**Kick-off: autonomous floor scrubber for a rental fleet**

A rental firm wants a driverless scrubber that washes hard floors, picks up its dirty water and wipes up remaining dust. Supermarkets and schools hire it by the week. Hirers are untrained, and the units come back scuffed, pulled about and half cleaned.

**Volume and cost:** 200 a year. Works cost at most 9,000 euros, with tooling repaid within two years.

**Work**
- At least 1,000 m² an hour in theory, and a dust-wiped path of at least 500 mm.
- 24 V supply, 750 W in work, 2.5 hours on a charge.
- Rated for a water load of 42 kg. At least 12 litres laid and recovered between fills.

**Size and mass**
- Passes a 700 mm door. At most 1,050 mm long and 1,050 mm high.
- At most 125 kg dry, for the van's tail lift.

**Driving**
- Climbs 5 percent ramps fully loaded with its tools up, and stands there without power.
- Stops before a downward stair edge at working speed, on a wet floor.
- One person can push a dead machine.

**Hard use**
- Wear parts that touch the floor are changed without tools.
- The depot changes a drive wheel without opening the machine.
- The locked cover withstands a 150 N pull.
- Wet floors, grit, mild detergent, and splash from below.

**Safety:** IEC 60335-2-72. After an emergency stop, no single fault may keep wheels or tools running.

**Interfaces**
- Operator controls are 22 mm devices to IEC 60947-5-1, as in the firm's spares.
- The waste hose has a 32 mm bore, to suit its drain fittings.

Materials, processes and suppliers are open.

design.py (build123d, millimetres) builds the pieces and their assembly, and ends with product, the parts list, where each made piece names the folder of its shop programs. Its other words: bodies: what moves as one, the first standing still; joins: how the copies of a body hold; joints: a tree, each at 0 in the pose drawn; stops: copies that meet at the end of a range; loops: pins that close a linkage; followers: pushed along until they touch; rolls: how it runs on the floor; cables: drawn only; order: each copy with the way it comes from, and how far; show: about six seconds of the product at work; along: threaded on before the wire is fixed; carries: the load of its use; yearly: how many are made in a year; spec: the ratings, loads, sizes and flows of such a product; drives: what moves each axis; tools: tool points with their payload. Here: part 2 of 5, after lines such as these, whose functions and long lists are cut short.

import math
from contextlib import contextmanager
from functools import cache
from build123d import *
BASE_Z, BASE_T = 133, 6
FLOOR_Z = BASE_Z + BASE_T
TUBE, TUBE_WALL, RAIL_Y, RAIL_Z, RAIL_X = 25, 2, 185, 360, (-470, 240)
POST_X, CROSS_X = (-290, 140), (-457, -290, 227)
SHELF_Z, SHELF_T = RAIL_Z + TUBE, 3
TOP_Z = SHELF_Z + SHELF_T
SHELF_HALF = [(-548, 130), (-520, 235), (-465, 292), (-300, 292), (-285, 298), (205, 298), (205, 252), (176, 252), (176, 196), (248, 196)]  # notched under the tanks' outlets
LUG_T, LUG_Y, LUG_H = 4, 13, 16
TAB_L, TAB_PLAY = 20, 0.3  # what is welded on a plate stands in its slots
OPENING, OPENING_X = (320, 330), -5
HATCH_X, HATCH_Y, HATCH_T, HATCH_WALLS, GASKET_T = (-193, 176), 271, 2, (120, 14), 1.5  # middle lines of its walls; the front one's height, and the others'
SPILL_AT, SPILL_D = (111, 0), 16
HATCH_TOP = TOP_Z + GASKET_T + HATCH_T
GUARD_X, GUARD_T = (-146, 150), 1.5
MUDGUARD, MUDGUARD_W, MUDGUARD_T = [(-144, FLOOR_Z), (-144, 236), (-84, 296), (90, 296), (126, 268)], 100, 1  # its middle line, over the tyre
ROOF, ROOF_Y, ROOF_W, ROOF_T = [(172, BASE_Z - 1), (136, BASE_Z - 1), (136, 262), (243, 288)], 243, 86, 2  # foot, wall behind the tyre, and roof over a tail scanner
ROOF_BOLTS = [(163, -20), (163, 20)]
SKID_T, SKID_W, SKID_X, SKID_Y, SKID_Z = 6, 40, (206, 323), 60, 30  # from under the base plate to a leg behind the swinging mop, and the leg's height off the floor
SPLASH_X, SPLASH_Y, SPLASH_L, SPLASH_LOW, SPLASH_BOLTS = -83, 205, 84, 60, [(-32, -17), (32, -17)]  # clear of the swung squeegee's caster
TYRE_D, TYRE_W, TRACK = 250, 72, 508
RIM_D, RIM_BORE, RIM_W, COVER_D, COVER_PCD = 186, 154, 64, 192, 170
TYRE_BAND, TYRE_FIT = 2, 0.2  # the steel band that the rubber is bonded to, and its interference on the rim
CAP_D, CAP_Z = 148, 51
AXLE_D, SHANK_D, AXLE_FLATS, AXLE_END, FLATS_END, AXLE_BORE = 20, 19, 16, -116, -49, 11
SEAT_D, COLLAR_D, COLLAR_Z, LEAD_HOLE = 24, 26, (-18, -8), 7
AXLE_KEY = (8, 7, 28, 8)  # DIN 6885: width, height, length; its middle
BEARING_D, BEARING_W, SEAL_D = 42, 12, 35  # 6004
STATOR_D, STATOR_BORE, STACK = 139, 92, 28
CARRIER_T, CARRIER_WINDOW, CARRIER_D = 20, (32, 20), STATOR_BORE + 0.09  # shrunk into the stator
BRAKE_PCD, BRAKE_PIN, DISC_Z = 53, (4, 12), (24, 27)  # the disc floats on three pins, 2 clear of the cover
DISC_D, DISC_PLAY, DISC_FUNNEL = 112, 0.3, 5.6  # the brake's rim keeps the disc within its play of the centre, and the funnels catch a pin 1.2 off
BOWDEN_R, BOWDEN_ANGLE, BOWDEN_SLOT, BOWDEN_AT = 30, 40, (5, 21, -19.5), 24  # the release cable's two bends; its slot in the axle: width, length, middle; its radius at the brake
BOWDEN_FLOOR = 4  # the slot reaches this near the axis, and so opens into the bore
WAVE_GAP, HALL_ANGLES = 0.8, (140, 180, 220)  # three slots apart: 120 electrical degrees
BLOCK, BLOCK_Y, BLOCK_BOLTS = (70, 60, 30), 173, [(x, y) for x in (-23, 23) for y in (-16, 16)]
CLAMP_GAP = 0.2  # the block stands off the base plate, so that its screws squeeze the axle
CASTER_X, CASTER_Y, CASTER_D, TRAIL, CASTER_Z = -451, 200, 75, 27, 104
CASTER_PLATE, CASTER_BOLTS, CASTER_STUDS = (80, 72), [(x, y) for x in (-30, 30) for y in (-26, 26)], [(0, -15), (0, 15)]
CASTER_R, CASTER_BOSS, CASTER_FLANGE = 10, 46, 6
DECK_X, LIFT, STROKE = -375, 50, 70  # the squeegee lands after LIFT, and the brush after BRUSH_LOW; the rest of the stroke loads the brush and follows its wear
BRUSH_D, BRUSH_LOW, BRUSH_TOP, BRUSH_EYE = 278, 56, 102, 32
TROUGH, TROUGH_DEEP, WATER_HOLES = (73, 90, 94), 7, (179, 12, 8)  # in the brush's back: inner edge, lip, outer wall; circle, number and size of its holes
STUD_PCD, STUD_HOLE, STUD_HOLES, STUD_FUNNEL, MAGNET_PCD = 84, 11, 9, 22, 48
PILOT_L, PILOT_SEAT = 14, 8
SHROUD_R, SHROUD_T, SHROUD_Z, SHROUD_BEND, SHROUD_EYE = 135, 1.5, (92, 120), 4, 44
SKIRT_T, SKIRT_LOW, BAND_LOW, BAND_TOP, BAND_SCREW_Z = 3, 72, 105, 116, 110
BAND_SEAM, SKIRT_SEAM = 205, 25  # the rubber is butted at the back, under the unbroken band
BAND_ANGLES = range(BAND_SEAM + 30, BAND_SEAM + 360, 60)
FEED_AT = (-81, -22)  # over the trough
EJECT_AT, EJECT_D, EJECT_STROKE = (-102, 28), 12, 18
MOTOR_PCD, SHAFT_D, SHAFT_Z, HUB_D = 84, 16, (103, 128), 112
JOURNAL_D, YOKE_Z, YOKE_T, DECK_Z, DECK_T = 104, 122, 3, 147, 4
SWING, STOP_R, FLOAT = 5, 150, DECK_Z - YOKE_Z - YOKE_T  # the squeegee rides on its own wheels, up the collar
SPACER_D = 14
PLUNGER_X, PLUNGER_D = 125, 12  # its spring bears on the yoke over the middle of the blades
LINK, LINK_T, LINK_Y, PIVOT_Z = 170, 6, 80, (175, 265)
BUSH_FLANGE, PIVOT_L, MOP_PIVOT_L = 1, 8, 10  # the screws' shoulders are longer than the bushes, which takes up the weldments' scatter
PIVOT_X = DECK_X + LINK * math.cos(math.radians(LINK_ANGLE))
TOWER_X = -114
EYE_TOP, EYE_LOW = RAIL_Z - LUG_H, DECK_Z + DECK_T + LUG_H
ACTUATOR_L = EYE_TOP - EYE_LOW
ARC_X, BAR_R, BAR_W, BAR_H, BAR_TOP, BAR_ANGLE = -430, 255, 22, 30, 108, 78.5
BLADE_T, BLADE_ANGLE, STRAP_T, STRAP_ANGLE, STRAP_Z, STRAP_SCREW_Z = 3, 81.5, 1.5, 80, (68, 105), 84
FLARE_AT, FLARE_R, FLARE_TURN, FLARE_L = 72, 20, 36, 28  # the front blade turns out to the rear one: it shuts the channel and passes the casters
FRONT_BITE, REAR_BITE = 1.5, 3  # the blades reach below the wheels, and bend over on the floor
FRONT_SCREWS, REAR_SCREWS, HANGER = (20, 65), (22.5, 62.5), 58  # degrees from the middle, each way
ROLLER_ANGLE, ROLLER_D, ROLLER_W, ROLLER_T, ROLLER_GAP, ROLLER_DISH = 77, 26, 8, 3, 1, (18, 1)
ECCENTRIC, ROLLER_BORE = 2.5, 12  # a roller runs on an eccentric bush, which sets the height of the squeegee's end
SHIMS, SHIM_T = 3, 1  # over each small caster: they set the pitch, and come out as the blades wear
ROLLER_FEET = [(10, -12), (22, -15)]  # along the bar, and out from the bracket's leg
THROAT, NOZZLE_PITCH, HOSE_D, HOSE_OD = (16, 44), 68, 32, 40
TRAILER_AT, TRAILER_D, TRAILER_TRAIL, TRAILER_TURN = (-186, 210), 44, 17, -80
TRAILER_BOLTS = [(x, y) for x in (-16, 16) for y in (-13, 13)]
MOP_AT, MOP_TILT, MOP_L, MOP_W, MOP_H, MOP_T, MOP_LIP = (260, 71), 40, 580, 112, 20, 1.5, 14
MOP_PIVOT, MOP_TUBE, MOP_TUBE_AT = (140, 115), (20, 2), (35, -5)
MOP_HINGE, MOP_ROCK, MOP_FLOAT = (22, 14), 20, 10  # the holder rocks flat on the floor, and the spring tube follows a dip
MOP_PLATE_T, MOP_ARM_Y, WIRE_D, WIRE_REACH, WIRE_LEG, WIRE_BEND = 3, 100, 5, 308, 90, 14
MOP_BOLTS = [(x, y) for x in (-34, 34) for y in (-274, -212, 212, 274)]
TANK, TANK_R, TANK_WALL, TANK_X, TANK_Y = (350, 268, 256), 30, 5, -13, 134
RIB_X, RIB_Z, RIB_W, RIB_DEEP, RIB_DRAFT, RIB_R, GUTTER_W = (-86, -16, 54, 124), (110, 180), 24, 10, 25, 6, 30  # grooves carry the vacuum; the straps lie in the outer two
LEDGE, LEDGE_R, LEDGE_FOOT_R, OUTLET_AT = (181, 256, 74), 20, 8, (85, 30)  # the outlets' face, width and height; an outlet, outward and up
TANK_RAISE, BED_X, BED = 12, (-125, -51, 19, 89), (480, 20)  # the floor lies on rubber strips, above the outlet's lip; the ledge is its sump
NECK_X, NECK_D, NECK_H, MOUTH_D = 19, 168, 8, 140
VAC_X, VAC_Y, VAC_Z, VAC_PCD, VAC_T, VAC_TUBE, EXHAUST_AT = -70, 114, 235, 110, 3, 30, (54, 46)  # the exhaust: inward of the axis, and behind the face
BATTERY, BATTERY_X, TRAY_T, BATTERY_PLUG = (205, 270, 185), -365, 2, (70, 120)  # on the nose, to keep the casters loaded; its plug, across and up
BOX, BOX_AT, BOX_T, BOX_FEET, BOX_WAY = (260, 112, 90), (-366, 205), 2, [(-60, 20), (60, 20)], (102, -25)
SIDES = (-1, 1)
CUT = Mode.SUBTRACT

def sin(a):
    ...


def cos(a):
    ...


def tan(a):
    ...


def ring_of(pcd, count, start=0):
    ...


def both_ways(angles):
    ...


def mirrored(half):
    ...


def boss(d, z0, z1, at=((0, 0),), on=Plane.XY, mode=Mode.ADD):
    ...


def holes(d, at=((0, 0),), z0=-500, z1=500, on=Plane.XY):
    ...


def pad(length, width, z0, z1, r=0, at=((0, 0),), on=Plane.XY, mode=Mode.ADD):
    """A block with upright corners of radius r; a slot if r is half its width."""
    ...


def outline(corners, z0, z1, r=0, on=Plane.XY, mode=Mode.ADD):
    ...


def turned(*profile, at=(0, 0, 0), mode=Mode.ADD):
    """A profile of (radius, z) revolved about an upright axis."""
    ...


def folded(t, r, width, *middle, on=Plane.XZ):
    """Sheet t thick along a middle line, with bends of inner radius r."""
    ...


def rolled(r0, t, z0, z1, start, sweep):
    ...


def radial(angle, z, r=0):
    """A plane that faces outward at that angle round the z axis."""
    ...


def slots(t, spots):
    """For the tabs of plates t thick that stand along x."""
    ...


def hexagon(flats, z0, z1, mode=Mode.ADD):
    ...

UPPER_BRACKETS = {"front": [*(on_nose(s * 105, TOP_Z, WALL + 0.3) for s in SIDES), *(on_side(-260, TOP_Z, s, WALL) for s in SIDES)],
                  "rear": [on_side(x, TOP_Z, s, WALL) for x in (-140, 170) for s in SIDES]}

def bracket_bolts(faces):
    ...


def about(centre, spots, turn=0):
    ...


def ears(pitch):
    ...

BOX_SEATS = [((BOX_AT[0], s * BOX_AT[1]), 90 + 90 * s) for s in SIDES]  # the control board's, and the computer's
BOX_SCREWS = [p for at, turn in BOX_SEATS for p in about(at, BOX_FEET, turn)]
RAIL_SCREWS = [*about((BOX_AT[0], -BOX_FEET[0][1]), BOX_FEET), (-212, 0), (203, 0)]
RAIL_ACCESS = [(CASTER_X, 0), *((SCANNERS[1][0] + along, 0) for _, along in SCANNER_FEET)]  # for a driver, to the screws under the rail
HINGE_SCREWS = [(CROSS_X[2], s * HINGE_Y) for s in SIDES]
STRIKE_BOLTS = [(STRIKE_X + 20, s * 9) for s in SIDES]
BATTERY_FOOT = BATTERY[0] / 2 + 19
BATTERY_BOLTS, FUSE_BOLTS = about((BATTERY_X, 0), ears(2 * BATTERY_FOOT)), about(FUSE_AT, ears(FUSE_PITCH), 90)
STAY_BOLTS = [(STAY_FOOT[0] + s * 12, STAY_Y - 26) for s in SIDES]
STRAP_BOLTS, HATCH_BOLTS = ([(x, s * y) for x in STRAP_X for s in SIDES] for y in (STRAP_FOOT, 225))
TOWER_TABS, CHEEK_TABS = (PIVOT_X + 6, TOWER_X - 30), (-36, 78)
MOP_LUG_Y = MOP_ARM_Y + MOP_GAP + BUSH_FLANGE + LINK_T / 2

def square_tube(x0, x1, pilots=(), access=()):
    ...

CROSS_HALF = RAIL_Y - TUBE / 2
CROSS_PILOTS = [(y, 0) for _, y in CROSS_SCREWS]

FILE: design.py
def make_side_rail():
    return square_tube(*RAIL_X, RAIL_SCREWS, RAIL_ACCESS)


def make_cross_rail():
    return square_tube(-CROSS_HALF, CROSS_HALF)


def make_tail_rail():
    return square_tube(-CROSS_HALF, CROSS_HALF, CROSS_PILOTS)


def make_lift_tower():
    y, top = LINK_Y - DECK_T / 2, PIVOT_Z[1] + 18
    with BuildPart() as p:
        folded(DECK_T, 4, 2 * top, (PIVOT_X - 15, -y), (TOWER_X - 2, -y), (TOWER_X - 2, y), (PIVOT_X - 15, y), on=Plane.XY)
        split(bisect_by=Plane.XY.offset(FLOOR_Z))
        pad(TAB_L, DECK_T, BASE_Z + 1, FLOOR_Z, at=[(x, s * y) for x in TOWER_TABS for s in SIDES])
        holes(6.4, [(PIVOT_X, z) for z in PIVOT_Z], on=Plane.XZ)
        pad(84, 84, TOWER_X - 10, TOWER_X + 10, 12, [(0, 212)], Plane.YZ, CUT)
    return p.part


def ear(corners, eye, r, t, bore, tab=0):
    """A flat lug that runs from its foot to a round end; a tab that deep stands under the foot."""
    with BuildPart() as p:
        with BuildSketch():
            ends = []
            for (x, y), way in zip(corners, (-1, 1)):
                angle = math.atan2(y - eye[1], x - eye[0]) + way * math.acos(r / math.dist((x, y), eye))
                ends.append((eye[0] + r * math.cos(angle), eye[1] + r * math.sin(angle)))
            Polygon(*corners, *ends[::-1], align=None)
            with Locations(eye):
                Circle(r)
                Circle(bore / 2, mode=CUT)
            if tab:
                with Locations((0, corners[0][1] - tab / 2)):
                    Rectangle(TAB_L, tab)
        extrude(amount=t / 2, both=True)
    return p.part


def make_actuator_lug():
    return ear([(-14, -LUG_H), (14, -LUG_H)], (0, 0), 12, LUG_T, 8.5)


def make_mop_lug():
    return ear([(-20, MOP_PIVOT[1] - BASE_Z), (20, MOP_PIVOT[1] - BASE_Z)], (0, 0), 12, LINK_T, 10, BASE_T - 1)


def make_tail_skid():
    """Catches the machine when it tips back."""
    (x0, x1), z = SKID_X, BASE_Z - SKID_T / 2
    with BuildPart() as p:
        folded(SKID_T, SKID_T, SKID_W, (x0, z), (x1, z), (x1, SKID_Z))
    return p.part


def make_wheel_guard():
    with BuildPart() as p:
        pad(GUARD_X[1] - GUARD_X[0], SHELF_Z - 8 - FLOOR_Z, 0, GUARD_T, 3)
    return p.part


def make_mudguard():
    """With the wheel guard and the scanner's roof it makes a wheel well."""
    with BuildPart() as p:
        folded(MUDGUARD_T, 2, MUDGUARD_W, *MUDGUARD)
    return p.part


def make_scanner_roof():
    """What drips from the tanks' outlets runs forward on it, and down inside the wheel well."""
    with BuildPart() as p:
        folded(ROOF_T, 2, ROOF_W, *ROOF)
        pad(100, 12, 0, FLOOR_Z + 4, at=[(ROOF[1][0], s * ROOF_W / 2) for s in SIDES], mode=CUT)
        holes(4.5, ROOF_BOLTS, 0, FLOOR_Z)
    return p.part


def make_splash_plate():
    with BuildPart() as p:
        folded(2, 2, SPLASH_L, (-26, -1), (-1, -1), (-1, SPLASH_LOW - BASE_Z), on=Plane.YZ)
        holes(4.5, SPLASH_BOLTS)
        holes(5, [(x, -48) for x in (-15, 15)], on=Plane.XZ)
    return p.part


def make_battery_tray():
    x, y = ((side + TRAY_T) / 2 + 2 for side in BATTERY[:2])
    with BuildPart() as p:
        folded(TRAY_T, 2, BATTERY[1] - 40, (-x, 25), (-x, TRAY_T / 2), (x, TRAY_T / 2), (x, 25))
        folded(TRAY_T, 2, BATTERY[0] - 40, (-y, 25), (-y, TRAY_T / 2), (y, TRAY_T / 2), (y, 25), on=Plane.YZ)
        pad(120, 160, -1, 5, 15, mode=CUT)
    return p.part


def hat(t, r, width, half, height, foot, bore, top_r=None):
    """A strap over something 2 x half wide, with a screw through each foot."""
    y = half + t / 2
    with BuildPart() as p:
        with BuildSketch(Plane.YZ):
            with BuildLine() as line:
                Polyline((foot + 9, t / 2), (y, t / 2), (y, height + t / 2), (-y, height + t / 2), (-y, t / 2), (-foot - 9, t / 2))
                fillet([v for v in line.vertices() if v.Y > height], (top_r or r) + t / 2)
                fillet([v for v in line.vertices() if v.Y < t and abs(v.X) < y + 0.1], r + t / 2)
            trace(line_width=t)
        extrude(amount=width / 2, both=True)
        holes(bore, [(0, -foot), (0, foot)])
    return p.part


BATTERY_STRAP = (2, 3, 30, BATTERY[0] / 2 + TRAY_T + 2.5, BATTERY[2] + TRAY_T)  # thickness, bend, width; half span and height inside


def make_battery_strap():
    return hat(*BATTERY_STRAP, BATTERY_FOOT, 5.5)


SHELF_NUTS = bracket_bolts(sum(UPPER_BRACKETS.values(), [])) + STRAP_BOLTS + HATCH_BOLTS + BATTERY_BOLTS + FUSE_BOLTS + STRIKE_BOLTS + STAY_BOLTS
SHELF_SCREWS = [*((x, s * RAIL_Y) for x, _ in RAIL_SCREWS[2:] for s in SIDES), (CROSS_X[2], 0)]
HOSE_WAY, AIR_WAY = (-223, 54), (-223, VAC_Y)
POWER_WAY, FEED_WAY, LEVEL_WAY, HOOD_WAY = (-492, -36), (-525, -36), (-218, -60), (196, -60)
BOX_WAYS = [about(at, [BOX_WAY], turn)[0] for at, turn in BOX_SEATS]
WAY_D, BOX_WAY_D, HOSE_WAY_D, CABLE_WAYS = 26, 40, 48, [POWER_WAY, FEED_WAY, LEVEL_WAY, HOOD_WAY]


def make_shelf():
    with BuildPart() as p:
        outline(mirrored(SHELF_HALF), SHELF_Z, TOP_Z, 10)
        holes(6.4, SHELF_NUTS)
        holes(5.5, SHELF_SCREWS + BOX_SCREWS + HINGE_SCREWS)
        pad(*OPENING, 0, 500, 15, [(OPENING_X, 0)], mode=CUT)
        holes(HOSE_WAY_D, [HOSE_WAY, AIR_WAY])
        holes(WAY_D, CABLE_WAYS)
        holes(BOX_WAY_D, BOX_WAYS)
    return p.part


def make_hatch():
    """The spill tray under both tanks, walled all round and drained to the floor; its tall front wall shields the nose."""
    (x0, x1), z, (tall, low), bend = HATCH_X, HATCH_TOP - HATCH_T / 2, HATCH_WALLS, 2 + HATCH_T / 2
    with BuildPart() as p:
        folded(HATCH_T, 2, 2 * (HATCH_Y - bend - 1), (x0, z + tall), (x0, z), (x1, z), (x1, z + low))
        folded(HATCH_T, 2, x1 - x0 - 2 * (bend + 1), (-HATCH_Y, z + low), (-HATCH_Y, z), (HATCH_Y, z), (HATCH_Y, z + low), on=Plane.YZ.offset((x0 + x1) / 2))
        for x, height in zip(HATCH_X, HATCH_WALLS):  # the four corners are TIG welded shut; the beads are left out
            pad(HATCH_T, 2 * HATCH_Y + HATCH_T, z + bend + 1, z + height, at=[(x, 0)])
        pad(x1 - x0 - HATCH_T - 1, HATCH_T, z + bend + 1, z + low, at=[((x0 + x1) / 2, s * HATCH_Y) for s in SIDES])
        holes(5.5, HATCH_BOLTS)
        holes(SPILL_D + 0.5, [SPILL_AT])
    return p.part


def make_hatch_gasket():
    with BuildPart() as p:
        pad(HATCH_X[1] - HATCH_X[0] - 6, 2 * HATCH_Y - 6, TOP_Z, TOP_Z + GASKET_T, 4, [(sum(HATCH_X) / 2, 0)])
        pad(*OPENING, 0, 500, 15, [(OPENING_X, 0)], mode=CUT)
        holes(5.5, HATCH_BOLTS)
    return p.part


def make_spill_drain():
    r = SPILL_D / 2
    with BuildPart() as p:
        turned((5, 1), (r + 5, 1), (r + 5, 0), (r, 0), (r, -12), (6.5, -12), (6.5, -32), (5, -32))
    return p.part


def make_tank_bed():
    with BuildPart() as p:
        pad(*BED, -TANK_RAISE / 2, TANK_RAISE / 2)
    return p.part


# ---------------------------------------------------------------- hub motor: z is the axle, outward from the tyre's middle
def make_tyre():
    r, w = TYRE_D / 2, TYRE_W / 2
    with BuildPart() as p:
        with BuildSketch(Plane.XZ) as s:
            half = [(RIM_D / 2 + TYRE_BAND, RIM_W / 2), (COVER_D / 2 + 2, RIM_W / 2), (COVER_D / 2 + 7, w), (r, w)]
            Polygon(*mirrored(half), align=None)
            fillet(s.vertices().group_by(Axis.X)[-1], 14)
        revolve(axis=Axis.Z)
    return p.part


def make_tyre_band():
    return ring(RIM_D + 2 * TYRE_BAND, RIM_D - TYRE_FIT, -RIM_W / 2, RIM_W / 2)


COVER_BOLTS = ring_of(COVER_PCD, 8, 22.5)
RIM_THREAD, SPIGOT_D, SPIGOT_Z = 14, RIM_BORE - 0.06, RIM_W / 2 - 3
BEARING_Z = (COLLAR_Z[0] - BEARING_W, RIM_W / 2)


def make_rim():
    with BuildPart() as p:
        boss(RIM_D, -RIM_W / 2, RIM_W / 2)
        holes(RIM_BORE)
        chamfer(p.edges().filter_by(GeomType.CIRCLE), 0.5)
        holes(5, COVER_BOLTS, RIM_W / 2 - RIM_THREAD)
        holes(5, COVER_BOLTS, z1=RIM_THREAD - RIM_W / 2)
    return p.part


# Turned profiles, (radius, z), each from the face that is cut first
CAP_FACE = [(CAP_D / 2, CAP_Z), (COVER_D / 2, 38), (COVER_D / 2, RIM_W / 2)]
CAP_BACK = [(SPIGOT_D / 2 - 0.5, SPIGOT_Z), (SPIGOT_D / 2, SPIGOT_Z + 0.5), (SPIGOT_D / 2, RIM_W / 2), (COVER_D / 2, RIM_W / 2)]
HOUSING_R = BEARING_D / 2 - 0.01  # N7
CAP_BORE = [(HOUSING_R + 0.5, SPIGOT_Z), (HOUSING_R, SPIGOT_Z + 0.5), (HOUSING_R, 44), (17.5, 44), (17.5, 45)]
CAP_POCKET, CAP_SEAT_Z = (32, 69, 45), 37
INNER_Z = -38
INNER_BACK = [(24.5, COLLAR_Z[0]), (25, COLLAR_Z[0] - 0.5), (25, -SPIGOT_Z), (SPIGOT_D / 2 - 0.5, -SPIGOT_Z), (SPIGOT_D / 2, -SPIGOT_Z - 0.5), (SPIGOT_D / 2, -RIM_W / 2), (COVER_D / 2, -RIM_W / 2)]
INNER_FACE = [(COVER_D / 2 - 1, INNER_Z), (COVER_D / 2, INNER_Z + 1), (COVER_D / 2, -RIM_W / 2)]
INNER_BORE = [(HOUSING_R + 0.5, COLLAR_Z[0]), (HOUSING_R, COLLAR_Z[0] - 0.5), (HOUSING_R, BEARING_Z[0]), (SEAL_D / 2, BEARING_Z[0]), (SEAL_D / 2, INNER_Z)]
JOURNAL_R = AXLE_D / 2 - 0.007  # g6: the load turns on the outer rings, so the inner ones slide on by hand
AXLE_IN = [(SHANK_D / 2 - 1, AXLE_END), (SHANK_D / 2, AXLE_END + 1), (SHANK_D / 2, INNER_Z - 6), (JOURNAL_R, INNER_Z - 4),  # a lead-in for the seal, past the flats
           (JOURNAL_R, COLLAR_Z[0]), (COLLAR_D / 2, COLLAR_Z[0]), (COLLAR_D / 2, COLLAR_Z[1])]
SHOULDER_Z = BEARING_Z[1] - WAVE_GAP
AXLE_OUT = [(AXLE_D / 2 - 1, 44), (JOURNAL_R, 43), (JOURNAL_R, SHOULDER_Z), (SEAT_D / 2 - 0.5, SHOULDER_Z), (SEAT_D / 2 + 0.01, SHOULDER_Z - 0.5),
            (SEAT_D / 2 + 0.01, COLLAR_Z[1]), (COLLAR_D / 2, COLLAR_Z[1])]
LEAD_Z, KEYWAY_FLOOR = sum(COLLAR_Z) / 2, SEAT_D / 2 - 4


def make_outer_cover():
    with BuildPart() as p:
        turned((0, CAP_Z), *CAP_FACE[:-1], *CAP_BACK[::-1], *CAP_BORE, (0, CAP_BORE[-1][1]))
        r0, r1, floor = CAP_POCKET
        turned((r0, 0), (r1, 0), (r1, floor), (r0, floor), mode=CUT)
        holes(5.5, COVER_BOLTS)
        holes(10, COVER_BOLTS, CAP_SEAT_Z)
        holes(BRAKE_PIN[0], ring_of(BRAKE_PCD, 3), 0, DISC_Z[0] + BRAKE_PIN[1] + 1)
    return p.part


def make_inner_cover():
    with BuildPart() as p:
        turned(*INNER_FACE[:-1], *INNER_BACK[::-1], *INNER_BORE)
        holes(5.5, COVER_BOLTS)
    return p.part


def make_axle():
    with BuildPart() as p:
        turned((0, AXLE_END), *AXLE_IN[:-1], *AXLE_OUT[::-1], (0, AXLE_OUT[0][1]))
        holes(AXLE_BORE, z1=LEAD_Z + LEAD_HOLE / 2)
        holes(LEAD_HOLE, [(LEAD_Z, 0)], 0, 20, Plane.ZX)  # deburred; the leads leave here in a braided sleeve
        width, length, z = BOWDEN_SLOT
        pad(length, width, -20, -BOWDEN_FLOOR, width / 2, [(z, 0)], Plane.ZX, CUT)  # the release cable leaves at a slant, inside the seal, and on top, away from the bearing's load
        pad(30, 10, AXLE_END, FLATS_END, at=[(0, s * (AXLE_FLATS / 2 + 5)) for s in SIDES], mode=CUT)
        width, _, length, z = AXLE_KEY
        pad(length, width, KEYWAY_FLOOR, 20, width / 2, [(z, 0)], Plane.ZX, CUT)
    return p.part


def feather_key(width, height, length):
    with BuildPart() as p:
        pad(length, width, 0, height, width / 2)
    return p.part


CARRIER_KEYWAY, CARRIER_WINDOWS = SEAT_D / 2 + 3.3, ring_of(2 * CARRIER_WINDOW[0], 6, 30)
CARRIER_NOTCH = (6, ((8, 7), (21, CARRIER_T)))  # for the release cable: its width, and the radius and depth of each step


def make_stator_carrier():
    with BuildPart() as p:
        boss(CARRIER_D, 0, CARRIER_T)
        holes(SEAT_D)
        chamfer(p.edges().filter_by(GeomType.CIRCLE), 0.5)
        holes(CARRIER_WINDOW[1], CARRIER_WINDOWS)
        width, steps = CARRIER_NOTCH
        for r, depth in steps:
            pad(width, CARRIER_WINDOW[0] - r + width, 0, depth, width / 2, [(0, -(CARRIER_WINDOW[0] + r) / 2)], mode=CUT)
        pad(AXLE_KEY[0], CARRIER_KEYWAY, -1, 30, at=[(0, CARRIER_KEYWAY / 2)], mode=CUT)
    return p.part


def make_stator_core():
    with BuildPart() as p:
        with BuildSketch():
            Circle(STATOR_D / 2)
            Circle(STATOR_D / 2 - 2.5, mode=CUT)
            with PolarLocations(68, 27, 180 / 27):
                Rectangle(6, 2.5, mode=CUT)
            with PolarLocations(60, 27):
                Rectangle(16, 6)
            Circle(53)
            Circle(STATOR_BORE / 2, mode=CUT)
        extrude(amount=STACK / 2, both=True)
    return p.part


def make_stator_coil():
    """All 27 coils, with the ring of wire that links them."""
    with BuildPart() as p:
        with BuildPart(mode=Mode.PRIVATE) as coil:
            pad(11.6, STACK + 10, 54, 66, 4, on=radial(0, 0))
            pad(6, STACK, 53, 67, on=radial(0, 0), mode=CUT)
        with PolarLocations(0, 27):
            add(coil.part)
        turned((58, 17), (62, 17), (62, 20), (58, 20))
    return p.part


def make_magnet_ring():
    with BuildPart() as p:
        with BuildSketch():
            Circle(RIM_BORE / 2 - 0.05)
            Circle(STATOR_D / 2 + 0.7, mode=CUT)
            with PolarLocations(71, 30):
                Rectangle(5, 1.5, mode=CUT)
        extrude(amount=STACK / 2, both=True)
    return p.part


def make_hall_board():
    """Outside the coils' heads; its sensors stand in the slots' mouths, 1 from the magnets, and its read head faces the encoder ring."""
    z = -STACK / 2 - 6
    with BuildPart() as p:
        rolled(30, STATOR_D / 2 - 30, z - 1.6, z, HALL_ANGLES[0] - 10, HALL_ANGLES[-1] - HALL_ANGLES[0] + 20)
        pad(5, 4, 29.5, 33, on=radial(HALL_ANGLES[1], z - 1))
        for a in HALL_ANGLES:
            pad(2.4, 10, STATOR_D / 2 - 2, STATOR_D / 2 - 0.3, on=radial(a, z + 5))
            boss(6, z, -STACK / 2, [(49.5 * cos(a), 49.5 * sin(a))])
    return p.part


BUNG_LEAD, BUNG_CABLE = 2, -3.6


def make_lead_bung():
    with BuildPart() as p:
        boss(AXLE_BORE + 0.6, AXLE_END, AXLE_END + 10)
        holes(6.2, [(0, BUNG_LEAD)])
        holes(2.8, [(0, BUNG_CABLE)])
    return p.part


def ring(outside, bore, z0, z1):
    with BuildPart() as p:
        boss(outside, z0, z1)
        holes(bore)
    return p.part


def make_brake_body():
    """Magnet, armature and counter plate are one unit, so its maker sets the gap."""
    z, low, high, rim = COLLAR_Z[1] + CARRIER_T, DISC_Z[0] - 0.15, DISC_Z[1] + 0.15, DISC_D / 2 + DISC_PLAY
    with BuildPart() as p:
        turned((0, z), (40, z), (40, z + 2.5), (53, z + 2.5), (53, z + 9), (65, z + 9), (65, high + 3), (35, high + 3), (35, high), (rim, high), (rim, low), (32, low), (32, low - 2), (0, low - 2))
        holes(SEAT_D + 0.08)
        pad(AXLE_KEY[0], CARRIER_KEYWAY, 0, 30, at=[(0, CARRIER_KEYWAY / 2)], mode=CUT)
        holes(3.2, [(0, -BOWDEN_AT)], z, z + 4)  # the seat of the release cable's casing
    return p.part


def make_brake_disc():
    with BuildPart() as p:
        boss(DISC_D, *DISC_Z)
        holes(40)
        holes(BRAKE_PIN[0] + 0.2, ring_of(BRAKE_PCD, 12))
        for x, y in ring_of(BRAKE_PCD, 12):
            turned((0, 0), (DISC_FUNNEL / 2, 0), (0, -DISC_FUNNEL / 2), at=(x, y, DISC_Z[1]), mode=CUT)
    return p.part


def make_brake_pin():
    with BuildPart() as p:
        boss(BRAKE_PIN[0], 0, BRAKE_PIN[1])
        chamfer(p.edges().filter_by(GeomType.CIRCLE), 0.4)
    return p.part


def make_bearing_inner():
    return ring(27, AXLE_D, 0, BEARING_W)


def make_bearing_outer():
    return ring(BEARING_D, 27.2, 0, BEARING_W)


def make_axle_block():
    with BuildPart() as p:
        pad(*BLOCK[:2], -BLOCK[2], 0, 5)
        pad(SHANK_D + 0.2, 100, CLAMP_GAP - AXLE_FLATS, 0, mode=CUT)
        holes(9, BLOCK_BOLTS)
    return p.part


# ---------------------------------------------------------------- casters: z is the swivel
def make_caster_block():
    with BuildPart() as p:
        pad(*CASTER_PLATE, 0, BASE_Z - CASTER_Z, CASTER_R)
        pad(40, 100, CASTER_FLANGE, 50, at=ears(CASTER_BOSS + 40), mode=CUT)
        holes(6.6, CASTER_BOLTS)
        holes(8, CASTER_STUDS)
    return p.part


def make_caster_plate():
    with BuildPart() as p:
        pad(*CASTER_PLATE, CASTER_Z - 4, CASTER_Z, CASTER_R)
        turned((0, 100), (31, 100), (31, 94), (29, 92), (10, 92), (10, 82), (14, 82), (14, 79), (0, 79))
        holes(6.6, CASTER_BOLTS)
    return p.part


def make_caster_fork():
    cheek = [(-45, 26), (-24, 19), (34, 30), (44, 48), (44, 86), (-14, 86), (-16, 60), (-42, 52)]
    with BuildPart() as p:
        outline(cheek, -25, 25, 7, Plane.XZ)
        pad(100, 42, 0, 82.2, at=[(-10, 0)], mode=CUT)
        turned((0, 82.2), (30, 82.2), (32, 86), (32, 91.8), (0, 91.8))
        holes(20.1)
        holes(8.2, [(-TRAIL, CASTER_D / 2)], on=Plane.XZ)
    return p.part


def make_caster_tread():
    with BuildPart() as p:
        boss(CASTER_D, -9, 9)
        fillet(p.edges().filter_by(GeomType.CIRCLE), 6)
        holes(50)
    return p.part


def make_caster_hub():
    with BuildPart() as p:
        turned(*mirrored([(4.05, 10.3), (8, 10.3), (9, 7), (20, 7), (22, 9), (25, 9)]))
    return p.part


TRAILER_PLATE, TRAILER_T, TRAILER_TOP = (44, 38), 3, YOKE_Z - SHIMS * SHIM_T


def make_caster_shim():
    with BuildPart() as p:
        pad(*TRAILER_PLATE, 0, SHIM_T, 4)
        holes(4.5, TRAILER_BOLTS)
    return p.part


def make_trailer_plate():
    with BuildPart() as p:
        pad(*TRAILER_PLATE, TRAILER_TOP - TRAILER_T, TRAILER_TOP, 4)
        turned((0, 117), (13, 117), (13, 109), (4, 109), (4, 101), (6, 101), (6, 99), (0, 99))
        holes(4, TRAILER_BOLTS)  # tapped, for thumb screws from above
    return p.part


TRAILER_Z = LIFT + TRAILER_D / 2


def make_trailer_fork():
    with BuildPart() as p:
        outline([(-13, 104), (-13, 90), (11, 62), (27, 66), (22, 90), (13, 104)], -13.5, 13.5, 4, Plane.XZ)
        pad(80, 23, 0, 101.2, mode=CUT)
        boss(28, 101.2, 108.8)
        holes(8.1)
        boss(5, -13.5, 13.5, [(TRAILER_TRAIL, TRAILER_Z)], Plane.XZ)
        for s in SIDES:
            boss(8, *sorted((s * 13.5, s * 15.5)), [(TRAILER_TRAIL, TRAILER_Z)], Plane.XZ)
    return p.part


def make_trailer_wheel():
    r = TRAILER_D / 2
    with BuildPart() as p:
        turned(*mirrored([(2.55, 11.2), (r - 3, 11.2), (r - 1, 10), (r, 7), (r, 2), (r - 1.5, 0.5)]))
    return p.part


# ---------------------------------------------------------------- brush deck: z is the brush's axis
MOTOR_BOLTS = ring_of(MOTOR_PCD, 4, 45)
DECK_TOP, DECK_SPAN = DECK_Z + DECK_T, (-68, 110)
DECK_PINS = [(0, z + LIFT / 2) for z in PIVOT_Z]


def make_deck_plate():
    with BuildPart() as p:
        pad(DECK_SPAN[1] - DECK_SPAN[0], 2 * LINK_Y + 10, DECK_Z, DECK_TOP, 6, [(sum(DECK_SPAN) / 2, 0)])
        pad(STOP_R + 14, 28, DECK_Z, DECK_TOP, 14, [((STOP_R + 14) / 2, 0)])
        holes(40.8)
        holes(6.6, MOTOR_BOLTS)
        holes(6.4, [(STOP_R, 0)])
        holes(PLUNGER_D, [(PLUNGER_X, 0)])
        slots(DECK_T, [(x, s * (LINK_Y - DECK_T / 2)) for x in CHEEK_TABS for s in SIDES])
    return p.part


def make_deck_cheek():
    (x0, x1), top = DECK_SPAN, DECK_PINS[1][1] + 16
    with BuildPart() as p:
        outline([(x0 + 6, DECK_TOP), (x1 - 6, DECK_TOP), (x1 - 6, 172), (56, 172), (16, top), (-16, top), (-50, 172), (x0 + 6, 172)], -DECK_T / 2, DECK_T / 2, 3)
        pad(TAB_L, DECK_T - 0.5, -DECK_T / 2, DECK_T / 2, at=[(x, DECK_TOP - (DECK_T - 0.5) / 2) for x in CHEEK_TABS])
        holes(6.4, DECK_PINS)
    return p.part


def make_lift_link():
    with BuildPart() as p:
        pad(LINK + 26, 26, 0, LINK_T, 13, [(LINK / 2, 0)])
        holes(10, [(0, 0), (LINK, 0)])
    return p.part


def make_bush():
    with BuildPart() as p:
        turned((4.03, 0), (7.5, 0), (7.5, BUSH_FLANGE), (5.03, BUSH_FLANGE), (5.03, BUSH_FLANGE + LINK_T), (4.03, BUSH_FLANGE + LINK_T))
    return p.part


def make_gearmotor():
    z = DECK_TOP
    with BuildPart() as p:
        turned((0, DECK_Z + 1), (20, DECK_Z + 1), (20, z), (53, z), (53, z + 18), (48, z + 22), (48, z + 66), (45, z + 70), (45, z + 178), (41, z + 184), (0, z + 184))
        pad(22, 30, z + 137, z + 167, 4, [(-50, 0)])
        holes(20.1, z0=0, z1=z + 40)
        holes(6, MOTOR_BOLTS, z, z + 14)
    return p.part


SHAFT_KEY = (5, 5, 18, 115)  # DIN 6885


def make_gearmotor_shaft():
    with BuildPart() as p:
        boss(SHAFT_D - 0.02, *SHAFT_Z)
        boss(20, SHAFT_Z[1], DECK_TOP + 39.9)
        holes(6, z1=SHAFT_Z[0] + 14)
        pad(SHAFT_KEY[2], SHAFT_KEY[0] - 0.03, SHAFT_D / 2 - 3, 12, (SHAFT_KEY[0] - 0.03) / 2, [(SHAFT_KEY[3], 0)], Plane.ZX, CUT)  # P9
    return p.part


HUB_FLANGE, HUB_KEYWAY, MAGNET = BRUSH_TOP + 11, SHAFT_D / 2 + 2.3, (15, 5)
HUB_OUT = [(17.5, SHAFT_Z[1]), (18, SHAFT_Z[1] - 0.5), (18, HUB_FLANGE), (HUB_D / 2 - 1, HUB_FLANGE), (HUB_D / 2, HUB_FLANGE - 1), (HUB_D / 2, BRUSH_TOP)]
BRUSH_STUDS, HUB_HOLES, BRUSH_MAGNETS = ring_of(STUD_PCD, 3), ring_of(STUD_PCD, STUD_HOLES), ring_of(MAGNET_PCD, 3, 60)
FUNNEL_DEPTH = STUD_FUNNEL / 2 / tan(59)  # to the tip of a drill's point
PILOT_OUT = [(9, BRUSH_TOP - PILOT_L), (BRUSH_EYE / 2 - 0.3, BRUSH_TOP - 3), (BRUSH_EYE / 2 - 0.3, BRUSH_TOP)]


def make_brush_hub():
    with BuildPart() as p:
        turned(*HUB_OUT, (0, BRUSH_TOP), (0, SHAFT_Z[1]))
        holes(SHAFT_D)
        holes(STUD_HOLE, HUB_HOLES)
        for x, y in HUB_HOLES:
            turned((0, 0), (STUD_FUNNEL / 2, 0), (0, FUNNEL_DEPTH), at=(x, y, BRUSH_TOP), mode=CUT)
        holes(MAGNET[0] + 0.1, BRUSH_MAGNETS, z1=BRUSH_TOP + MAGNET[1])
        pad(SHAFT_KEY[0], HUB_KEYWAY, 0, 200, at=[(0, HUB_KEYWAY / 2)], mode=CUT)
    return p.part


def make_brush_pilot():
    """Holds the hub on, and centres the brush before its studs touch."""
    with BuildPart() as p:
        turned(*PILOT_OUT, (0, BRUSH_TOP), (0, BRUSH_TOP - PILOT_L))
        holes(6.6)
        holes(12, z1=BRUSH_TOP - PILOT_SEAT)
    return p.part


def make_ejector_body():
    with BuildPart() as p:
        boss(EJECT_D, -8, 0)
        hexagon(17, 0, 12)
        holes(6.1)
    return p.part


def make_ejector_rod():
    """Pressed down, it peels the brush off its magnets."""
    with BuildPart() as p:
        boss(6, -15, 12 + EJECT_STROKE)
        boss(24, 12 + EJECT_STROKE, 18 + EJECT_STROKE)
        fillet(p.faces().sort_by(Axis.Z)[-1].edges(), 2)
    return p.part


def make_plunger_body():
    with BuildPart() as p:
        boss(PLUNGER_D, -DECK_T, 0)
        hexagon(17, 0, 8)
        boss(14, 8, 64)
        holes(7.1, z1=FLOAT + 23)
    return p.part

def make_plunger_pin():
    with BuildPart() as p:
        boss(7, -DECK_T - FLOAT, 20)
        fillet(p.faces().sort_by(Axis.Z)[0].edges(), 2)
    return p.part


def make_brush():
    """The water falls into a trough, is flung under its lip, and drops through the back inside the two outer rings of tufts."""
    back, top, (inner, lip, wall), (circle, number, size) = BRUSH_TOP - 14, BRUSH_TOP - 2, TROUGH, WATER_HOLES
    floor = top - TROUGH_DEEP
    with BuildPart() as p:
        turned((BRUSH_EYE / 2, back), (127, back), (127, back + 8), (110, top), (BRUSH_EYE / 2, top))
        turned((inner, top), (inner + 5, floor), (wall, floor), (wall, floor + 2), (lip, top - 1.5), (lip, top), mode=CUT)
        holes(size, ring_of(circle, number), z1=floor + 1)
        tufts = []
        for root, tip, count in ((120, BRUSH_D / 2 - 5, 60), (100, 108, 40), (78, 82, 28), (56, 56, 20)):
            tuft = Solid.extrude(Face.make_rect(9, 7.5, Plane((root, 0, back))), (tip - root, 0, BRUSH_LOW - back))
            tufts += [Rot(Z=360 * k / count) * tuft for k in range(count)]
        add(tufts)
    return p.part


def make_brush_plate():
    with BuildPart() as p:
        boss(HUB_D, BRUSH_TOP - 2, BRUSH_TOP)
        for x, y in BRUSH_STUDS:
            turned((0, 0), (5, 0), (5, 8), (1.5, 11), (0, 11), at=(x, y, BRUSH_TOP))
        holes(BRUSH_EYE)
    return p.part


COLLAR_OUT = [(JOURNAL_D / 2 - 0.5, DECK_Z), (JOURNAL_D / 2, DECK_Z - 0.5), (JOURNAL_D / 2, YOKE_Z), (62, YOKE_Z), (62, SHROUD_Z[1])]


def make_collar():
    with BuildPart() as p:
        turned(*COLLAR_OUT, (SHROUD_EYE / 2, SHROUD_Z[1]), (SHROUD_EYE / 2, DECK_Z))
        holes(SPACER_D + 0.5, MOTOR_BOLTS)  # steel spacers take the screws' load
    return p.part


def make_shroud():
    low, top = SHROUD_Z
    with BuildPart() as p:
        for inset, mode in ((0, Mode.ADD), (SHROUD_T, CUT)):
            with BuildPart(mode=mode):
                boss(2 * (SHROUD_R + SHROUD_T - inset), low - inset, top - inset)
                fillet(faces().sort_by(Axis.Z)[-1].edges(), SHROUD_BEND + SHROUD_T - inset)
        holes(SHROUD_EYE)
        holes(6.6, MOTOR_BOLTS)
        holes(8, [FEED_AT])
        holes(EJECT_D + 0.5, [EJECT_AT])
        for a in BAND_ANGLES:
            holes(4.5, z0=SHROUD_R - 5, on=radial(a, BAND_SCREW_Z))
    return p.part


def hoop(r, t, z0, z1, seam):
    """Round the shroud, with one seam."""
    with BuildPart() as p:
        rolled(r, t, z0, z1, seam + 0.5, 359)
        for a in BAND_ANGLES:
            holes(4.5, z0=SHROUD_R - 5, on=radial(a, BAND_SCREW_Z))
    return p.part


SKIRT_R = SHROUD_R + SHROUD_T


def make_skirt():
    return hoop(SKIRT_R, SKIRT_T, SKIRT_LOW, BAND_TOP, SKIRT_SEAM)


def make_skirt_band():
    return hoop(SKIRT_R + SKIRT_T, 1, BAND_LOW, BAND_TOP + 2, BAND_SEAM)


def make_feed_nipple():
    with BuildPart() as p:
        turned((2.5, -16), (3.2, -16), (3.2, -12), (4, -12), (4, 0), (7, 0), (7, 4), (4, 4), (4, 12), (4.6, 12), (3.6, 20), (2.5, 20))
    return p.part


def make_actuator_case():
    """Hangs from its eye; the rod runs toward -z."""
    with BuildPart() as p:
        pad(20, 28, -10, 10, 10, [(0, -4)], Plane.XZ)
        pad(38, 76, -44, -14, 12, [(0, 19)])
        boss(32, 24 - ACTUATOR_L, -44)
        boss(34, -125, -44, [(0, 38)])
        holes(8.1, on=Plane.XZ)
        holes(26.1, z0=-76 - STROKE - 0.5, z1=-68)
        holes(20.1, z1=-68)
    return p.part


def make_actuator_rod():
    with BuildPart() as p:
        boss(26, -76, -68)
        boss(20, 8 - ACTUATOR_L, -76)
        pad(20, 28, -10, 10, 10, [(0, 4 - ACTUATOR_L)], Plane.XZ)
        holes(8.1, [(0, -ACTUATOR_L)], on=Plane.XZ)
    return p.part


# ---------------------------------------------------------------- squeegee: z is the centre of its arc
BAR_IN, BAR_OUT, BAR_LOW = BAR_R - BAR_W / 2, BAR_R + BAR_W / 2, BAR_TOP - BAR_H
BAR_THREAD = 11
HANGER_BOLTS, HANGER_THREAD = [(BAR_R * cos(a), BAR_R * sin(a)) for a in both_ways([HANGER])], 16
NOZZLE_BOLTS = [(math.sqrt(BAR_R ** 2 - (NOZZLE_PITCH / 2) ** 2), s * NOZZLE_PITCH / 2) for s in SIDES]
FRONT_FIXINGS = [(a, STRAP_SCREW_Z) for a in both_ways(FRONT_SCREWS)]
REAR_FIXINGS = [(a, STRAP_SCREW_Z) for a in both_ways(REAR_SCREWS)]
STRAP_OUT = BAR_OUT + BLADE_T + STRAP_T
ROLLER_R, ROLLER_Z = STRAP_OUT + ROLLER_GAP, LIFT + ROLLER_D / 2
ROLLER_SHOULDER, ECCENTRIC_L = ROLLER_W - ROLLER_DISH[1] + 0.4, 13
ROLLER_BOLTS = [p for s in SIDES for p in about((0, 0), [(ROLLER_R + out, -s * along) for along, out in ROLLER_FEET], s * ROLLER_ANGLE)]


def flare(r, side, length):
    """From the end of an arc of radius r: a bend outward, and a straight."""
    start = (r * cos(FLARE_AT), side * r * sin(FLARE_AT))
    bend = JernArc(start, (-sin(FLARE_AT), side * cos(FLARE_AT)), BAR_IN + FLARE_R - r, -side * FLARE_TURN)
    return bend, Line(bend @ 1, bend @ 1 + bend % 1 * length)


def flared(r, t, z0, z1, length):
    """A strip that lies on the bar's inner face, or r from its centre."""
    with BuildSketch(Plane.XY.offset(z0)) as s:
        with BuildLine():
            CenterArc((0, 0), r - t / 2, -FLARE_AT, 2 * FLARE_AT)
            for side in SIDES:
                flare(r - t / 2, side, length)
        trace(line_width=t)
    extrude(s.sketch, z1 - z0, dir=(0, 0, 1))


def make_squeegee_bar():
    with BuildPart() as p:
        rolled(BAR_IN, BAR_W, BAR_LOW, BAR_TOP, -BAR_ANGLE, 2 * BAR_ANGLE)
        for side in SIDES:
            with BuildSketch():
                with BuildLine():
                    bend, run = flare(BAR_IN, side, FLARE_L)
                    Polyline(run @ 1, (20, side * BAR_IN), (bend @ 0) * 0.9, bend @ 0)
                make_face()
            extrude(amount=200, dir=(0, 0, 1), mode=CUT)
        pad(*THROAT, 0, 200, THROAT[0] / 2, [(BAR_R, 0)], mode=CUT)
        holes(8, HANGER_BOLTS, BAR_TOP - HANGER_THREAD - 2)
        holes(4, NOZZLE_BOLTS + ROLLER_BOLTS, BAR_TOP - BAR_THREAD)
        for a, z in FRONT_FIXINGS:
            holes(4, z0=0, z1=BAR_IN + BAR_THREAD, on=radial(a, z))
        for a, z in REAR_FIXINGS:
            holes(4, z0=BAR_OUT - BAR_THREAD, on=radial(a, z))
    return p.part


def blade_holes(fixings, low):
    """A second row lets the blade be turned over: it has four edges to wear."""
    return [(a, height) for a, z in fixings for height in (z, low + BAR_TOP - z)]


def make_front_blade():
    low = LIFT - FRONT_BITE
    with BuildPart() as p:
        flared(BAR_IN, BLADE_T, low, BAR_TOP, FLARE_L)
        for a, z in blade_holes(FRONT_FIXINGS, low):
            holes(4.5, z0=200, z1=BAR_R, on=radial(a, z))
        for a in range(-60, 61, 20):
            pad(6, 23, 200, 300, at=[(0, low), (0, BAR_TOP)], on=radial(a, 0), mode=CUT)  # notches let the water in
    return p.part


def make_rear_blade():
    low = LIFT - REAR_BITE
    with BuildPart() as p:
        rolled(BAR_OUT, BLADE_T, low, BAR_TOP, -BLADE_ANGLE, 2 * BLADE_ANGLE)
        for a, z in blade_holes(REAR_FIXINGS, low):
            holes(4.5, z0=200, on=radial(a, z))
    return p.part


def make_front_strap():
    with BuildPart() as p:
        flared(BAR_IN - BLADE_T, STRAP_T, BAR_LOW, BAR_TOP, FLARE_L - 6)
        for a, z in FRONT_FIXINGS:
            holes(4.5, z0=200, z1=BAR_R, on=radial(a, z))
    return p.part


def make_rear_strap():
    with BuildPart() as p:
        rolled(STRAP_OUT - STRAP_T, STRAP_T, *STRAP_Z, -STRAP_ANGLE, 2 * STRAP_ANGLE)
        for a, z in REAR_FIXINGS:
            pad(30, 5, 200, 300, 2.5, on=radial(a - math.copysign(2.5, a), z), mode=CUT)
    return p.part


def roller_bracket(side):
    """Screwed on the bar; its leg hangs outside the strap, whose end a thumb screw in it presses."""
    t, z = ROLLER_T, BAR_TOP + ROLLER_T / 2
    foot = [(-8, -6), (-8, -7), (6, -20), (30, -22), (30, -8), (8, -6)]
    with BuildPart() as p:
        folded(t, t, 16, (t / 2, ROLLER_Z - 7), (t / 2, z), (-6, z), on=Plane.ZY)
        outline([(-side * along, out) for along, out in foot], -BAR_TOP - t, -BAR_TOP, on=Plane.XZ)
        holes(4.5, [(-side * along, out) for along, out in ROLLER_FEET], on=Plane.XZ)
        holes(4, [(0, ROLLER_Z), (0, STRAP_SCREW_Z)])
    return p.part


def make_roller():
    with BuildPart() as p:
        boss(ROLLER_D, 0, ROLLER_W)
        chamfer(p.edges().filter_by(GeomType.CIRCLE), 1.5)
        holes(ROLLER_DISH[0], z0=ROLLER_W - ROLLER_DISH[1])
        holes(ROLLER_BORE + 0.1)
    return p.part


def make_eccentric():
    """About its screw; fingers turn it by its tall hexagon, and the thumb screw clamps it."""
    with BuildPart() as p:
        boss(ROLLER_BORE - 0.05, 0, ROLLER_SHOULDER, [(ECCENTRIC, 0)])
        with BuildSketch(Plane((ECCENTRIC, 0, ROLLER_SHOULDER))):
            RegularPolygon(7, 6, major_radius=False)
        extrude(amount=ECCENTRIC_L - ROLLER_SHOULDER)
        holes(4.2)
    return p.part


def thumb_screw(length):
    with BuildPart() as p:
        boss(12, 0, 4)
        holes(1, ring_of(12, 18))
        boss(4, -length, 0)
    return p.part


def make_star_knob():
    with BuildPart() as p:
        boss(40, 5, 14)
        holes(14, ring_of(44, 6))
        boss(18, 0, 5)
        boss(8, -HANGER_THREAD, 0)
    return p.part


def make_nozzle():
    """From the slot in the bar to the hose."""
    with BuildPart() as p:
        pad(BAR_W, NOZZLE_PITCH + 12, 0, 4, 6)
        for wall, mode in ((2, Mode.ADD), (0, CUT)):
            with BuildSketch(Plane.XY.offset(4)) as foot:
                SlotOverall(THROAT[1] + 2 * wall, THROAT[0] + 2 * wall, rotation=90)
            with BuildSketch(Plane.XY.offset(22)) as neck:
                SlotOverall(HOSE_D - 3.9 + 2 * wall, HOSE_D - 4 + 2 * wall, rotation=90)
            loft(mode=mode)
            extrude(neck.sketch, 22, mode=mode)
        pad(*THROAT, 0, 4, THROAT[0] / 2, mode=CUT)
        holes(4.5, about((-BAR_R, 0), NOZZLE_BOLTS))
    return p.part


YOKE_TAB, YOKE_JOGGLE = (50, 100, 240), (166, 187)  # a tab's front, back and tip; where it steps down to the bar
YOKE_HALF = [(14, 60), (YOKE_TAB[0], 150), (120, 150), (160, 234), (214, 234), (214, 186), (166, 140)]
YOKE_HANGERS = about((ARC_X - DECK_X, 0), HANGER_BOLTS)
YOKE_TRAILERS = [p for s in SIDES for p in about((TRAILER_AT[0] - DECK_X, s * TRAILER_AT[1]), TRAILER_BOLTS)]


def make_yoke():
    """The squeegee hangs in two slots that open to the rear: it slides out once its knobs are slack."""
    (x0, x1, tip), high, low = YOKE_TAB, YOKE_Z + YOKE_T / 2, BAR_TOP + YOKE_T / 2
    with BuildPart() as p:
        with BuildSketch(Plane.XY.offset(YOKE_Z)):
            Polygon(*mirrored(YOKE_HALF)[::-1], align=None)
            Circle(74)
            Circle(JOURNAL_D / 2 + 0.4, mode=CUT)
            SlotArc(CenterArc((0, 0), STOP_R, -SWING, 2 * SWING, mode=Mode.PRIVATE), 8.7, mode=CUT)
            with Locations((108, -50), (108, 50)):
                Circle(30, mode=CUT)
        extrude(amount=YOKE_T)
        for s in SIDES:
            way = [(YOKE_HALF[1][1], high), (YOKE_JOGGLE[0], high), (YOKE_JOGGLE[1], low), (tip, low)]
            folded(YOKE_T, YOKE_T, x1 - x0, *((s * y, z) for y, z in way), on=Plane.YZ.offset((x0 + x1) / 2))
        pad(48.5, 8.5, 0, YOKE_Z, 4.25, about((20, 0), YOKE_HANGERS), mode=CUT)
        holes(4.5, YOKE_TRAILERS)
    return p.part


# ---------------------------------------------------------------- mop: the holder about its top face, the arms about their pivot
MOP_EYE = (CROSS_X[2] - MOP_PIVOT[0], EYE_LOW - MOP_PIVOT[1])
KNUCKLE = about((MOP_AT[0] - MOP_PIVOT[0], MOP_AT[1] - MOP_PIVOT[1]), [MOP_HINGE], MOP_TILT)[0]
KNUCKLE_H = MOP_HINGE[1] - MOP_PLATE_T


def mop_swing(floor):
    """How far the arms turn to lay the pad on a floor at that height."""
    reach = math.hypot(*KNUCKLE)
    return math.degrees(math.asin(KNUCKLE[1] / reach) - math.asin((floor + MOP_H + MOP_HINGE[1] - MOP_PIVOT[1]) / reach))


def mop_stroke(floor):
    return round(math.dist((MOP_EYE[0], EYE_TOP - MOP_PIVOT[1]), about((0, 0), [MOP_EYE], -mop_swing(floor))[0]) - ACTUATOR_L - 0.05, 1)


def make_mop_pad():
    with BuildPart() as p:
        pad(MOP_W - 16, MOP_L - 20, -MOP_H, -MOP_T, 6)
    return p.part


def make_mop_holder():
    x, z = (MOP_W - MOP_T) / 2, -MOP_T / 2
    with BuildPart() as p:
        folded(MOP_T, 1.5, MOP_L, (-x, -MOP_LIP), (-x, z), (x, z), (x, -MOP_LIP))
        holes(4.5, MOP_BOLTS)
    return p.part


def make_mop_plate():
    with BuildPart() as p:
        pad(MOP_W - 12, MOP_L - 10, 0, MOP_PLATE_T, 3)
        slots(LINK_T, [(MOP_HINGE[0], s * MOP_LUG_Y) for s in SIDES])
        holes(4.5, MOP_BOLTS)
    return p.part


WIRE_X, WIRE_Z = (MOP_W - WIRE_D) / 2 - MOP_T, -8


def make_mop_loop():
    with BuildPart() as p:
        with BuildLine() as path:
            FilletPolyline((-WIRE_X, -WIRE_LEG), (-WIRE_X, 0), (WIRE_X, 0), (WIRE_X, -WIRE_LEG), radius=WIRE_BEND)
        with BuildSketch(Plane((-WIRE_X, -WIRE_LEG, 0), z_dir=(0, 1, 0))):
            Circle(WIRE_D / 2)
        sweep(path=path.wire())
    return p.part


def make_mop_arm():
    """Heel and toe end the holder's rocking; lifted, it hangs against the heel."""
    heel, toe = [(26, -KNUCKLE_H), (14, -KNUCKLE_H)], about((0, 0), [(-14, -KNUCKLE_H), (-26, -KNUCKLE_H)], -MOP_ROCK)
    foot, (x, y) = about(KNUCKLE, [(0, 11), (26, -2), *heel, (-2, 1.5 - KNUCKLE_H), *toe], MOP_TILT), MOP_TUBE_AT
    with BuildPart() as p:
        outline([(0, 13), (x, y + 16), *foot, (x, y - 16), (0, -13)], -LUG_T / 2, LUG_T / 2)
        boss(26, -LUG_T / 2, LUG_T / 2)
        holes(6.4, [(0, 0), KNUCKLE])
        holes(MOP_TUBE[0] + 0.2, [MOP_TUBE_AT])
    return p.part


def make_mop_lever():
    with BuildPart() as p:
        with BuildSketch():
            SlotCenterPoint((Vector(MOP_TUBE_AT) + Vector(MOP_EYE)) / 2, MOP_EYE, 30)
        extrude(amount=LUG_T / 2, both=True)
        holes(MOP_TUBE[0] + 0.2, [MOP_TUBE_AT])
        holes(8.5, [MOP_EYE])
    return p.part


def make_mop_tube():
    with BuildPart() as p:
        boss(MOP_TUBE[0], -MOP_ARM_Y, MOP_ARM_Y, on=Plane.YZ)
        holes(MOP_TUBE[0] - 2 * MOP_TUBE[1], on=Plane.YZ)
    return p.part


def make_tube_plug():
    bore = MOP_TUBE[0] - 2 * MOP_TUBE[1]
    with BuildPart() as p:
        boss(MOP_TUBE[0], 0, 2)
        boss(bore + 0.08, -10, 0)
        holes(bore - 4, z1=0)
    return p.part


def make_mop_ear():
    return ear([(-16, -KNUCKLE_H), (16, -KNUCKLE_H)], (0, 0), 10, LINK_T, 10, MOP_PLATE_T - 0.5)


# ---------------------------------------------------------------- water and air
def rib_section(inset):
    """A groove with rounded lips, in a wall that lies along x with its outside toward +y."""
    floor = RIB_W / 2 + inset * tan(45 - RIB_DRAFT / 2)
    lip = floor + RIB_DEEP * tan(RIB_DRAFT)
    half = [(floor, -RIB_DEEP - inset), (lip, -inset), (lip + (RIB_R - inset) * tan(45 - RIB_DRAFT / 2) + 0.2, -inset), (lip + 5, 3)]
    with BuildSketch(mode=Mode.PRIVATE) as s:
        Polygon(*half, *((-x, y) for x, y in half[::-1]), align=None)
        fillet([v for v in s.vertices() if abs(abs(v.X) - lip) < 0.01], RIB_R - inset)
        fillet(s.vertices().group_by(Axis.Y)[0], 2 + inset)
    return s.sketch.face()


@cache
def tank_form(inset):
    length, width, height = TANK
    groove = rib_section(inset)
    with BuildPart() as p:
        pad(length - 2 * inset, width - 2 * inset, TANK_RAISE + inset, height - inset)
        fillet(p.edges(), TANK_R - inset)
        for x in RIB_X:  # the middle two run out at the top, beside the neck
            top = height + 80 * (x not in (RIB_X[0], RIB_X[-1]))
            with BuildSketch(Plane.YZ.offset(x), mode=Mode.PRIVATE) as girth:
                with Locations((0, TANK_RAISE)):
                    RectangleRounded(width, top - TANK_RAISE, TANK_R, align=(Align.CENTER, Align.MIN))
            sweep(Plane((x, 0, TANK_RAISE), x_dir=(1, 0, 0), z_dir=(0, 1, 0)) * groove, path=girth.sketch.wire(), mode=CUT)
        half = GUTTER_W / 2 - inset * tan(45 - RIB_DRAFT / 2)
        gutter = [(s * (half + up * tan(RIB_DRAFT)), TANK_RAISE + inset + up) for s, up in ((-1, 0), (1, 0), (1, 20), (-1, 20))]
        back = RIB_X[-1] + RIB_W / 2 + 2
        spout = back - 6 + inset * tan(22.5)
        outline(gutter, RIB_X[0] - 30, spout, on=Plane.YZ)
        with BuildSketch(Plane.YZ.offset(spout)):  # it flares into the sump
            Polygon(*gutter, align=None)
        extrude(amount=back + 3 + 0.6 * inset - spout, taper=-45)
        for s in SIDES:
            for z in RIB_Z:
                extrude(Plane((s * length / 2, 0, z), x_dir=(0, 0, 1), z_dir=(0, s, 0)) * groove, width, both=True, mode=CUT)
        with BuildPart():
            pad(LEDGE[0] - back - 2 * inset, LEDGE[1] - 2 * inset, inset, LEDGE[2] - inset, at=[((LEDGE[0] + back) / 2, 0)])
            fillet(edges() - edges().group_by(Axis.Z)[0], LEDGE_R - inset)
            fillet(edges().group_by(Axis.Z)[0], LEDGE_FOOT_R - inset)
        r = NECK_D / 2 - inset * tan(22.5)
        turned((0, height - inset), (r, height - inset), (r - NECK_H, height + NECK_H - inset), (0, height + NECK_H - inset), at=(NECK_X, 0, 0))
    return p.part.solid()
